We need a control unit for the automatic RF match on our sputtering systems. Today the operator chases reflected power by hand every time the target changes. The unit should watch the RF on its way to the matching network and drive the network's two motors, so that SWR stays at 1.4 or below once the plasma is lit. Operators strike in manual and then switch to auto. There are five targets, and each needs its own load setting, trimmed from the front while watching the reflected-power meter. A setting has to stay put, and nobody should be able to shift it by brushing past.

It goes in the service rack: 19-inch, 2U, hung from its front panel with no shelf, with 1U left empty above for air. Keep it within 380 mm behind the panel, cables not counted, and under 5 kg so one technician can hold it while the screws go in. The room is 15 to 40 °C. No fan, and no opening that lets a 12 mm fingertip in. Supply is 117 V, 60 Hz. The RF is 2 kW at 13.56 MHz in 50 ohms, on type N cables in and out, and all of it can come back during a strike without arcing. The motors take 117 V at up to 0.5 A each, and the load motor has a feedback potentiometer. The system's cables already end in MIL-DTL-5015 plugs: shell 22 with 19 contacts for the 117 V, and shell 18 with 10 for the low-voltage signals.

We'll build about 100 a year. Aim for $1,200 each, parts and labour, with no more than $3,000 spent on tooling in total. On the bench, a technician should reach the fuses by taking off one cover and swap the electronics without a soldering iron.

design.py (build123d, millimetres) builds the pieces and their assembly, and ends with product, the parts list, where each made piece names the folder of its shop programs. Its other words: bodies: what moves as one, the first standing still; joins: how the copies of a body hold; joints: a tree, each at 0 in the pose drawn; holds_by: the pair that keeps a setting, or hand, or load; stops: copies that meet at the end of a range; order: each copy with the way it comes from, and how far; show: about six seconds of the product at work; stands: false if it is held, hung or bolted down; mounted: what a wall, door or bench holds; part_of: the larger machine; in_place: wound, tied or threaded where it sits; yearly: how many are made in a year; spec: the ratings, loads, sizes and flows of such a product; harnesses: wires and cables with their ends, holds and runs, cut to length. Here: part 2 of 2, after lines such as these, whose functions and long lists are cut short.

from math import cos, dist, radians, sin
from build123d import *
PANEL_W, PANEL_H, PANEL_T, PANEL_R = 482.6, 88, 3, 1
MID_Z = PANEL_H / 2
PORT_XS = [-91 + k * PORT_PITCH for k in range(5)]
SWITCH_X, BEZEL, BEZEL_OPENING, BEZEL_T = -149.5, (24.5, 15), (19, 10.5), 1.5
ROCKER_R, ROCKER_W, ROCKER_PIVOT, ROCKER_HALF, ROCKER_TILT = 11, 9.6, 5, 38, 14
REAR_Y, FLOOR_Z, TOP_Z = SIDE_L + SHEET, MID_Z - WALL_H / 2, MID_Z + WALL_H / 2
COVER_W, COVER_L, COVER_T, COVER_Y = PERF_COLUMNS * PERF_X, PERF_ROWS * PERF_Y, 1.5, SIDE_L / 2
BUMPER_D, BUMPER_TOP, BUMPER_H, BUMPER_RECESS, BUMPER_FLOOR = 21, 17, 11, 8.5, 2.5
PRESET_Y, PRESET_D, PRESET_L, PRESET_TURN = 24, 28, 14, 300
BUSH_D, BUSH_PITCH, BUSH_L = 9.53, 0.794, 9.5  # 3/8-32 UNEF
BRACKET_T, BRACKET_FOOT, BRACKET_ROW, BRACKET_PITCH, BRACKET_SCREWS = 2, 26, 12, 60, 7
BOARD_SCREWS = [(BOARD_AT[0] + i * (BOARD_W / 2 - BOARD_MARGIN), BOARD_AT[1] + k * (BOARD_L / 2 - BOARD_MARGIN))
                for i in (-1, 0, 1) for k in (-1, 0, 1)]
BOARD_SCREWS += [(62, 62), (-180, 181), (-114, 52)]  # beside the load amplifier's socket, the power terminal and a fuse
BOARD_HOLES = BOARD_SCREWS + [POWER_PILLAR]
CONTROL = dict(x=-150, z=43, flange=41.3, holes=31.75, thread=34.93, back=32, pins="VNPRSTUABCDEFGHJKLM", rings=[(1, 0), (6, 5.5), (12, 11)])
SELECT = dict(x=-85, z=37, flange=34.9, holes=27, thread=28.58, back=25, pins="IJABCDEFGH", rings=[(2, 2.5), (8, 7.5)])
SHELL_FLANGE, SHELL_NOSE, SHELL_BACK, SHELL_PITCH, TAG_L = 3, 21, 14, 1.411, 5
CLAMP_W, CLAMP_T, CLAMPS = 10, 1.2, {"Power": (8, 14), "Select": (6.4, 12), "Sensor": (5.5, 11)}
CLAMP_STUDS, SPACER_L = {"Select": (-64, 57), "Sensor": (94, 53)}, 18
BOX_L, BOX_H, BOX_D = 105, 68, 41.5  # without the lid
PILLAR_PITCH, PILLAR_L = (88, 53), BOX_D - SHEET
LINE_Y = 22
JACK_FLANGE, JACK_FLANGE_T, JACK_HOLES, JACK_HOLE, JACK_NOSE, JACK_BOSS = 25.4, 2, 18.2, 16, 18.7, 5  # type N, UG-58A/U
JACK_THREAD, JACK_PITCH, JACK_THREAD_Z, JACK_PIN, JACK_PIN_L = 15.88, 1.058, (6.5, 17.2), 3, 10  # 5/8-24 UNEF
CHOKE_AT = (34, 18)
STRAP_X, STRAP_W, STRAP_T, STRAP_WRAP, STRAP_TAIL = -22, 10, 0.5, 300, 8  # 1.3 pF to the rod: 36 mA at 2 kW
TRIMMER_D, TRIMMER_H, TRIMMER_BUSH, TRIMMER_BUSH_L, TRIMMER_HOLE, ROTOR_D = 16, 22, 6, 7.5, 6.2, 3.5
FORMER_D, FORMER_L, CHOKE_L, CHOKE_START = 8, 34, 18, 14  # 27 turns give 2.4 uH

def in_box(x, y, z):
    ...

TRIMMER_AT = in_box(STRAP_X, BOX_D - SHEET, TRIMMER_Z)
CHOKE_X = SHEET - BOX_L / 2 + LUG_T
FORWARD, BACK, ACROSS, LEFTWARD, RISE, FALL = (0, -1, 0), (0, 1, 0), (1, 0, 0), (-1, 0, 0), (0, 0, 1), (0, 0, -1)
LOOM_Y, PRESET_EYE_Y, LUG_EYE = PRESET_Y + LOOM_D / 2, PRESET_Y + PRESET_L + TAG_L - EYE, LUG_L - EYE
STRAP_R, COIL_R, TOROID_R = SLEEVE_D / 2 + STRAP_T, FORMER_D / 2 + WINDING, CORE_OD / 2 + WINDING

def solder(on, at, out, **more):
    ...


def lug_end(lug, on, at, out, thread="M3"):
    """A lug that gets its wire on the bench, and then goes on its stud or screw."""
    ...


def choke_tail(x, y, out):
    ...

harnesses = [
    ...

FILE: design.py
    # The choke's own tails put it across the trimmer
    {"name": "Choke start", "after": "Choke winding-1",
     "ends": {"coil": choke_tail(1, -COIL_R, FORWARD),
              "lug": lug_end("Choke lug-1", "Choke former-1", in_box(CHOKE_X, CHOKE_AT[0] - LUG_EYE, CHOKE_AT[1]), ACROSS)},
     "runs": [["coil", 19, "lug"]], "wires": [["GND", "coil.1", "lug.1", "AWG24 enamel red", 0.13]]},
    {"name": "Choke finish", "after": "Choke screw-1",
     "ends": {"coil": choke_tail(CHOKE_L - 1, COIL_R + 0.5, FALL), "strap": solder("Pickup strap-1", in_box(STRAP_X, LINE_Y + STRAP_R + 0.5, 0), RISE)},
     "runs": [["coil", 19, "strap"]], "wires": [["STRAP", "coil.1", "strap.1", "AWG24 enamel red", 0.13]]},
]


# ---- Product

def copies(name, last, first=1):
    return [f"{name}-{k}" for k in range(first, last + 1)]


def put(names, way, travel=30):
    """A step of assembly; way is the side that the copies come from, such as "-y"."""
    return {"put": [names] if isinstance(names, str) else names, "from": [int(way[0] + "1") * (axis == way[1]) for axis in "xyz"], "travel": travel}


def group(name, first, *steps):
    return {"group": name, "steps": [{"put": [first]}, *steps]}


def thread(d, pitch, start, end, male=True):
    return [{"male": male, "d": d, "pitch": pitch, "from": [0, 0, start], "to": [0, 0, end]}]


ALUMINIUM = "aluminium 5052-H32"
MADE = {"Front panel": (ALUMINIUM, "#c6bebb paint"), "Side wall": (ALUMINIUM, "aluminium"), "Rear wall": (ALUMINIUM, "aluminium"),
        "Cover": (ALUMINIUM, "aluminium"), "Bottom plate": (ALUMINIUM, "aluminium"), "Preset bracket": (ALUMINIUM, "aluminium"),
        "Control board": ("FR4", "green plastic"), "Sensor box": (ALUMINIUM, "#77757b paint"), "Sensor lid": (ALUMINIUM, "#77757b paint"),
        "Conductor": ("copper", "silver"), "Pickup strap": ("copper", "silver"), "Sleeve": ("PTFE", "white plastic"), "Toroid screen": ("brass C260", "brass"),
        "Toroid winding": ("copper winding", "copper"), "Choke winding": ("copper winding", "copper"), "Choke former": ("phenolic laminate", "brown plastic")}
STANDARD = {"ISO7045 M3x6": ["Cover screw", "Bottom screw", "Bracket screw"], "ISO7045 M3x8": ["Board screw", "Receptacle screw", "Lid screw", "Clamp screw", "Mount screw"],
            "ISO7045 M4x8": ["Panel screw", "Rear screw"],
            "CLINCH M3": ["Ledge nut", "Bracket nut", "Mount nut", "Receptacle nut", "Box nut", "Jack nut"], "CLINCH M4": ["Flange nut"], "STANDOFF M3x12": ["Standoff"],
            "STUD M4x12": ["Earth stud"], "STUD M3x8": ["Screen stud", "Clamp stud"], "ISO4032 M4": ["Earth nut"], "ISO10511 M3": ["Bumper nut", "Screen nut"],
            "ISO4035 M6x0.75": ["Trimmer nut"], "ISO7089 M3": ["Washer", "Clamp washer"]}
SWITCH = "snap-in rocker switch DPDT on-on 125 V 3 A"
PRESET = "potentiometer RV4 1k 2 W, 3/8-32 friction bush, slotted shaft"
TRIMMER = "air trimmer capacitor 3 to 32 pF 500 V, bush mount"
CLINCHED = {"Side wall-1": copies("Ledge nut", 6) + copies("Flange nut", 4), "Side wall-2": copies("Ledge nut", 12, 7) + copies("Flange nut", 8, 5),
            "Rear wall-1": copies("Ledge nut", 14, 13) + copies("Receptacle nut", 8) + copies("Box nut", 4) + copies("Clamp stud", 2) + ["Earth stud-1"],
            "Sensor box-1": copies("Jack nut", 8) + ["Screen stud-1"],
            "Preset bracket-1": copies("Bracket nut", BRACKET_SCREWS) + copies("Mount nut", 2), "Bottom plate-1": copies("Standoff", len(BOARD_HOLES))}

product = {
    "name": "RF match servo control unit, 19-inch 2U",
    "yearly": 100,
    "part_of": "sputtering system",
    "stands": False, "mounted": ["Front panel-1"],
    "pieces": {
        **{name: {"folder": name.lower().replace(" ", "_"), "material": material, "finish": finish} for name, (material, finish) in MADE.items()},
        **{name: {"bought": size} for size, names in STANDARD.items() for name in names},
        "Jack screw": {"bought": "ISO4762 M3x6", "finish": "stainless steel"},
        "Choke screw": {"bought": "ISO4762 M3x8", "finish": "stainless steel"},
        "Bumper screw": {"bought": "ISO7045 M3x10", "finish": "blackened steel"},
        "Bumper": {"bought": "recessed rubber bumper 21 x 11", "material": "rubber", "finish": "#3c3b40 rubber"},
        "Grommet": {"bought": "rubber grommet 6 x 9.5 x 1.5", "material": "rubber", "finish": "black rubber"},
        **{f"{name} clamp": {"bought": f"nylon P-clamp, bore {bore}", "material": "PA6 V0", "finish": "white plastic"} for name, (bore, _) in CLAMPS.items()},
        "Tie mount": {"bought": "nylon saddle mount for cable ties, 11 x 9 x 7", "material": "PA6 V0", "finish": "white plastic"},
        "Port bushing": {"bought": "nylon snap bushing for a 9.5 hole", "material": "PA6", "finish": "black plastic"},
        "Mode switch": {"bought": SWITCH, "material": "PA6", "finish": "black plastic", "grams": 7},
        "Switch bezel": {"bought": SWITCH, "material": "ABS", "finish": "chrome"},
        "Rocker": {"bought": SWITCH, "material": "PA6", "finish": "black plastic", "grams": 1},
        "Preset": {"bought": PRESET, "finish": "zinc steel", "grams": 22, "threads": thread(BUSH_D, BUSH_PITCH, 0, BUSH_L)},
        "Preset shaft": {"bought": PRESET, "finish": "blackened steel", "grams": 4},
        "Preset nut": {"bought": "panel nut 3/8-32", "material": "brass C360", "finish": "nickel", "threads": thread(BUSH_D, BUSH_PITCH, 0, 2.4, False)},
        # The connectors are held by their flanges; their threads stay open for the coupling nuts of the system's cables
        "Control receptacle": {"bought": "circular connector MS3102A22-14P, 19 pins, supply inlet 117 V", "material": "aluminium A380",
                               "finish": "#6d6a66 paint", "grams": 55, "threads": thread(CONTROL["thread"], SHELL_PITCH, 5, SHELL_NOSE)},
        "Select receptacle": {"bought": "circular connector MS3102A18-1P, 10 pins", "material": "aluminium A380",
                              "finish": "#6d6a66 paint", "grams": 35, "threads": thread(SELECT["thread"], SHELL_PITCH, 5, SHELL_NOSE)},
        "N jack": {"bought": "type N flange jack 50 ohm, UG-58A/U, long pin", "material": "brass C360", "finish": "nickel", "grams": 30,
                   "threads": thread(JACK_THREAD, JACK_PITCH, *JACK_THREAD_Z)},
        "Toroid core": {"bought": "ferrite ring core 29 x 19 x 7.5, permeability 125", "material": "ferrite NiZn", "finish": "dark grey paint", "grams": 13},
        "Toroid bed": {"bought": "neutral-cure silicone adhesive", "material": "silicone", "finish": "white rubber"},
        "Phase trimmer": {"bought": TRIMMER, "material": "brass C360", "finish": "nickel", "grams": 12,
                          "threads": thread(TRIMMER_BUSH, 0.75, 0, -TRIMMER_BUSH_L)},
        "Trimmer rotor": {"bought": TRIMMER, "material": "brass C360", "finish": "nickel"},
        "Stop ring": {"bought": "DIN6799 5", "material": "phosphor bronze", "finish": "bronze"},  # steel would heat in the line's field
        **{name: {"bought": "hexagon spacer M3 x 40, male and female", "material": "brass C360", "finish": "nickel",
                  "threads": thread(3, 0.5, 0, -6) + thread(3, 0.5, PILLAR_L, PILLAR_L - 10, False)} for name in ("Box pillar", "Clamp pillar")},
        "Clamp spacer": {"bought": "hexagon spacer M3 x 18, tapped through", "material": "brass C360", "finish": "nickel",
                         "threads": thread(3, 0.5, 0, SPACER_L, False)},
        "Toothed washer": {"bought": "toothed lock washer DIN 6797 M4", "material": "spring steel", "finish": "zinc steel"},
        "Earth lug": {"bought": "crimp ring terminal M4", "material": "copper", "finish": "tin"},
        **{name: {"bought": "solder lug M3", "material": "copper", "finish": "tin"} for name in ("Choke lug", "Screen lug")},
    },
    "bodies": {"frame": [], "rocker": ["Rocker-1"], "rotor": ["Trimmer rotor-1"], **{f"preset {k}": [f"Preset shaft-{k}"] for k in range(1, 6)}},
    "joins": [
        # Self-clinching: the sheet flows into each fastener's groove, so the holes have no interference
        *[[fastener, sheet, "press"] for sheet, fasteners in CLINCHED.items() for fastener in fasteners],
        *[[name, "Front panel-1", "snap"] for name in copies("Port bushing", 5) + ["Mode switch-1"]],
        *[[name, "Conductor-1", "snap"] for name in copies("Stop ring", 2)],
        *[[name, "Conductor-1", "solder"] for name in copies("N jack", 2)],  # to the insulated centre pins only
        ["Grommet-1", "Rear wall-1", "snap"], ["Pickup strap-1", "Phase trimmer-1", "solder"],
        ["Toroid winding-1", "Toroid core-1", "glue"], ["Choke winding-1", "Choke former-1", "glue"],  # wound on and varnished
        *[["Toroid bed-1", name, "glue"] for name in ("Toroid screen-1", "Toroid winding-1")],  # the bed takes up the scatter of the core's bore
    ],
    "joints": [  # the rocker's spring, the shafts' friction and the presets' end stops are inside the bought units
        {"name": "mode", "type": "hinge", "on": "frame", "moves": "rocker", "at": [SWITCH_X, ROCKER_PIVOT - PANEL_T, MID_Z], "axis": [0, 0, 1],
         "range": [0, 2 * ROCKER_TILT], "holds_by": ["Mode switch-1", "Rocker-1"]},
        *[{"name": f"set {k}", "type": "hinge", "on": "frame", "moves": f"preset {k}", "at": [x, PRESET_Y, MID_Z], "axis": [0, 1, 0],
           "range": [-PRESET_TURN / 2, PRESET_TURN / 2], "holds_by": [f"Preset-{k}", f"Preset shaft-{k}"]} for k, x in enumerate(PORT_XS, 1)],
        {"name": "phase", "type": "hinge", "on": "frame", "moves": "rotor", "at": TRIMMER_AT, "axis": [0, 1, 0], "holds_by": ["Phase trimmer-1", "Trimmer rotor-1"]},
    ],
    "stops": [{"joint": "mode", "at": at, "between": ["Rocker-1", "Mode switch-1"]} for at in (0, 2 * ROCKER_TILT)],
    "harnesses": harnesses,
    "order": [
        group("toroid", "Toroid core-1", {"put": ["Toroid winding-1"], "in_place": "wound"}),
        group("choke", "Choke former-1", {"put": ["Choke winding-1"], "in_place": "wound"}),
        group("screen", "Toroid screen-1", put("@toroid", "-x"), {"put": ["Toroid bed-1"], "in_place": "poured"}),
        group("line", "Conductor-1", put("Sleeve-1", "+x", 50), put("@screen", "-x", 60), put("Sleeve-2", "-x", 50),
              put("Stop ring-1", "-z"), put("Stop ring-2", "+z"), put("Pickup strap-1", "-x", 40)),
        group("sensor", "Sensor box-1", put(copies("Jack nut", 4), "-x", 5), put(copies("Jack nut", 8, 5), "+x", 5),
              put("Screen stud-1", "-y"), {"put": ["Phase trimmer-1", "Trimmer rotor-1"], "path": [[0, -10, 0], [0, 0, 20], [0, 45, 0]]}, put("Trimmer nut-1", "+y"),
              put("N jack-1", "-x"), put(copies("Jack screw", 4), "-x"),
              {"put": ["@line"], "path": [[4.5, 0, 0], [0, 45, 0]]}, put("N jack-2", "+x"), put(copies("Jack screw", 8, 5), "+x"),
              *[put(name, "+y", 45) for name in ("Screen lug-1", "Screen lug-2", "Screen nut-1")],
              put("Choke lug-1", "+y"), put("@choke", "+y"), put("Washer-2", "-x"), put("Choke screw-1", "-x")),
        *[group(f"side {k}", f"Side wall-{k}", put(nuts[0:6:2], "-z", 5), put(nuts[1:6:2], "+z", 5), put(nuts[6::2], "+y", 5), put(nuts[7::2], "-y", 5))
          for k, nuts in ((1, CLINCHED["Side wall-1"]), (2, CLINCHED["Side wall-2"]))],
        group("presets", "Preset bracket-1", put(copies("Bracket nut", BRACKET_SCREWS), "+z", 60),
              put(copies("Mount nut", 2), "-y"), put(copies("Tie mount", 2), "+y"), put(copies("Mount screw", 2), "+y"),
              *[put([f"Preset-{k}", f"Preset shaft-{k}"], "+y") for k in range(1, 6)], put(copies("Preset nut", 5), "-y")),
        group("bottom", "Bottom plate-1", put(copies("Standoff", len(BOARD_HOLES)), "-z"), put("@presets", "+z"), put(copies("Bracket screw", BRACKET_SCREWS), "-z")),
        group("panel", "Front panel-1", put(copies("Port bushing", 5), "-y"), put(["Mode switch-1", "Switch bezel-1", "Rocker-1"], "-y")),
        group("cover", "Cover-1", put("Bumper-1", "+z"), put("Bumper screw-1", "+z"), put("Washer-1", "-z"), put("Bumper nut-1", "-z")),
        {"put": ["Rear wall-1"]}, put("Ledge nut-13", "-z", 5), put("Ledge nut-14", "+z", 5), put(copies("Receptacle nut", 8) + copies("Box nut", 4), "-y"),
        put(["Earth stud-1", *copies("Clamp stud", 2)], "+y"), put(copies("Clamp spacer", 2), "-y"), put("Grommet-1", "-y"),
        put("@sensor", "+y"), put(copies("Box pillar", 4), "+y", 50),
        put(["Control receptacle-1", "Select receptacle-1"], "+y", 70), put(copies("Receptacle screw", 8), "+y", 60),
        *[put(name, "-y") for name in ("Toothed washer-1", "Earth lug-1", "Toothed washer-2", "Earth nut-1")],
        put(["Select clamp-1", "Sensor clamp-1"], "-y"), put(copies("Clamp washer", 3, 2), "-y"), put(copies("Clamp screw", 3, 2), "-y"),
        put("Sensor lid-1", "+y"), put(copies("Lid screw", 4), "+y"),
        put("@side 1", "-x"), put("@side 2", "+x"), put(copies("Rear screw", 4), "+y", 60),
        put("@bottom", "-z", 70), put(copies("Bottom screw", 7), "-z"),
        put("Control board-1", "+z", 90), put(copies("Board screw", len(BOARD_SCREWS)), "+z", 90),
        *[put(name, "+z", 90) for name in ("Clamp pillar-1", "Power clamp-1", "Clamp washer-1", "Clamp screw-1")],
        put("@panel", "-y"), put(copies("Panel screw", 4), "-y"),
        put("@cover", "+z"), put(copies("Cover screw", 4), "+z"),
    ],
    "show": [{"move": {"mode": 2 * ROCKER_TILT}, "seconds": 1}, {"move": {"mode": 0}, "seconds": 1},
             *[{"move": {f"set {k}": angle}, "seconds": 0.8} for k, angle in enumerate((150, -60, 90, -120, 40), 1)]],
    "spec": {"size": [PANEL_W, None, TOP_Z + COVER_T + BUMPER_H], "volts": 117, "watts": 15, "range_c": [15, 40],  # watts without the motors
             "mates": [["Front panel-1", "rack 19"],
                       *[[f"N jack-{k}", "N jack", in_box(i * (BOX_L / 2 + JACK_NOSE), LINE_Y, 0), [i, 0, 0]] for k, i in ((1, -1), (2, 1))]]},
}
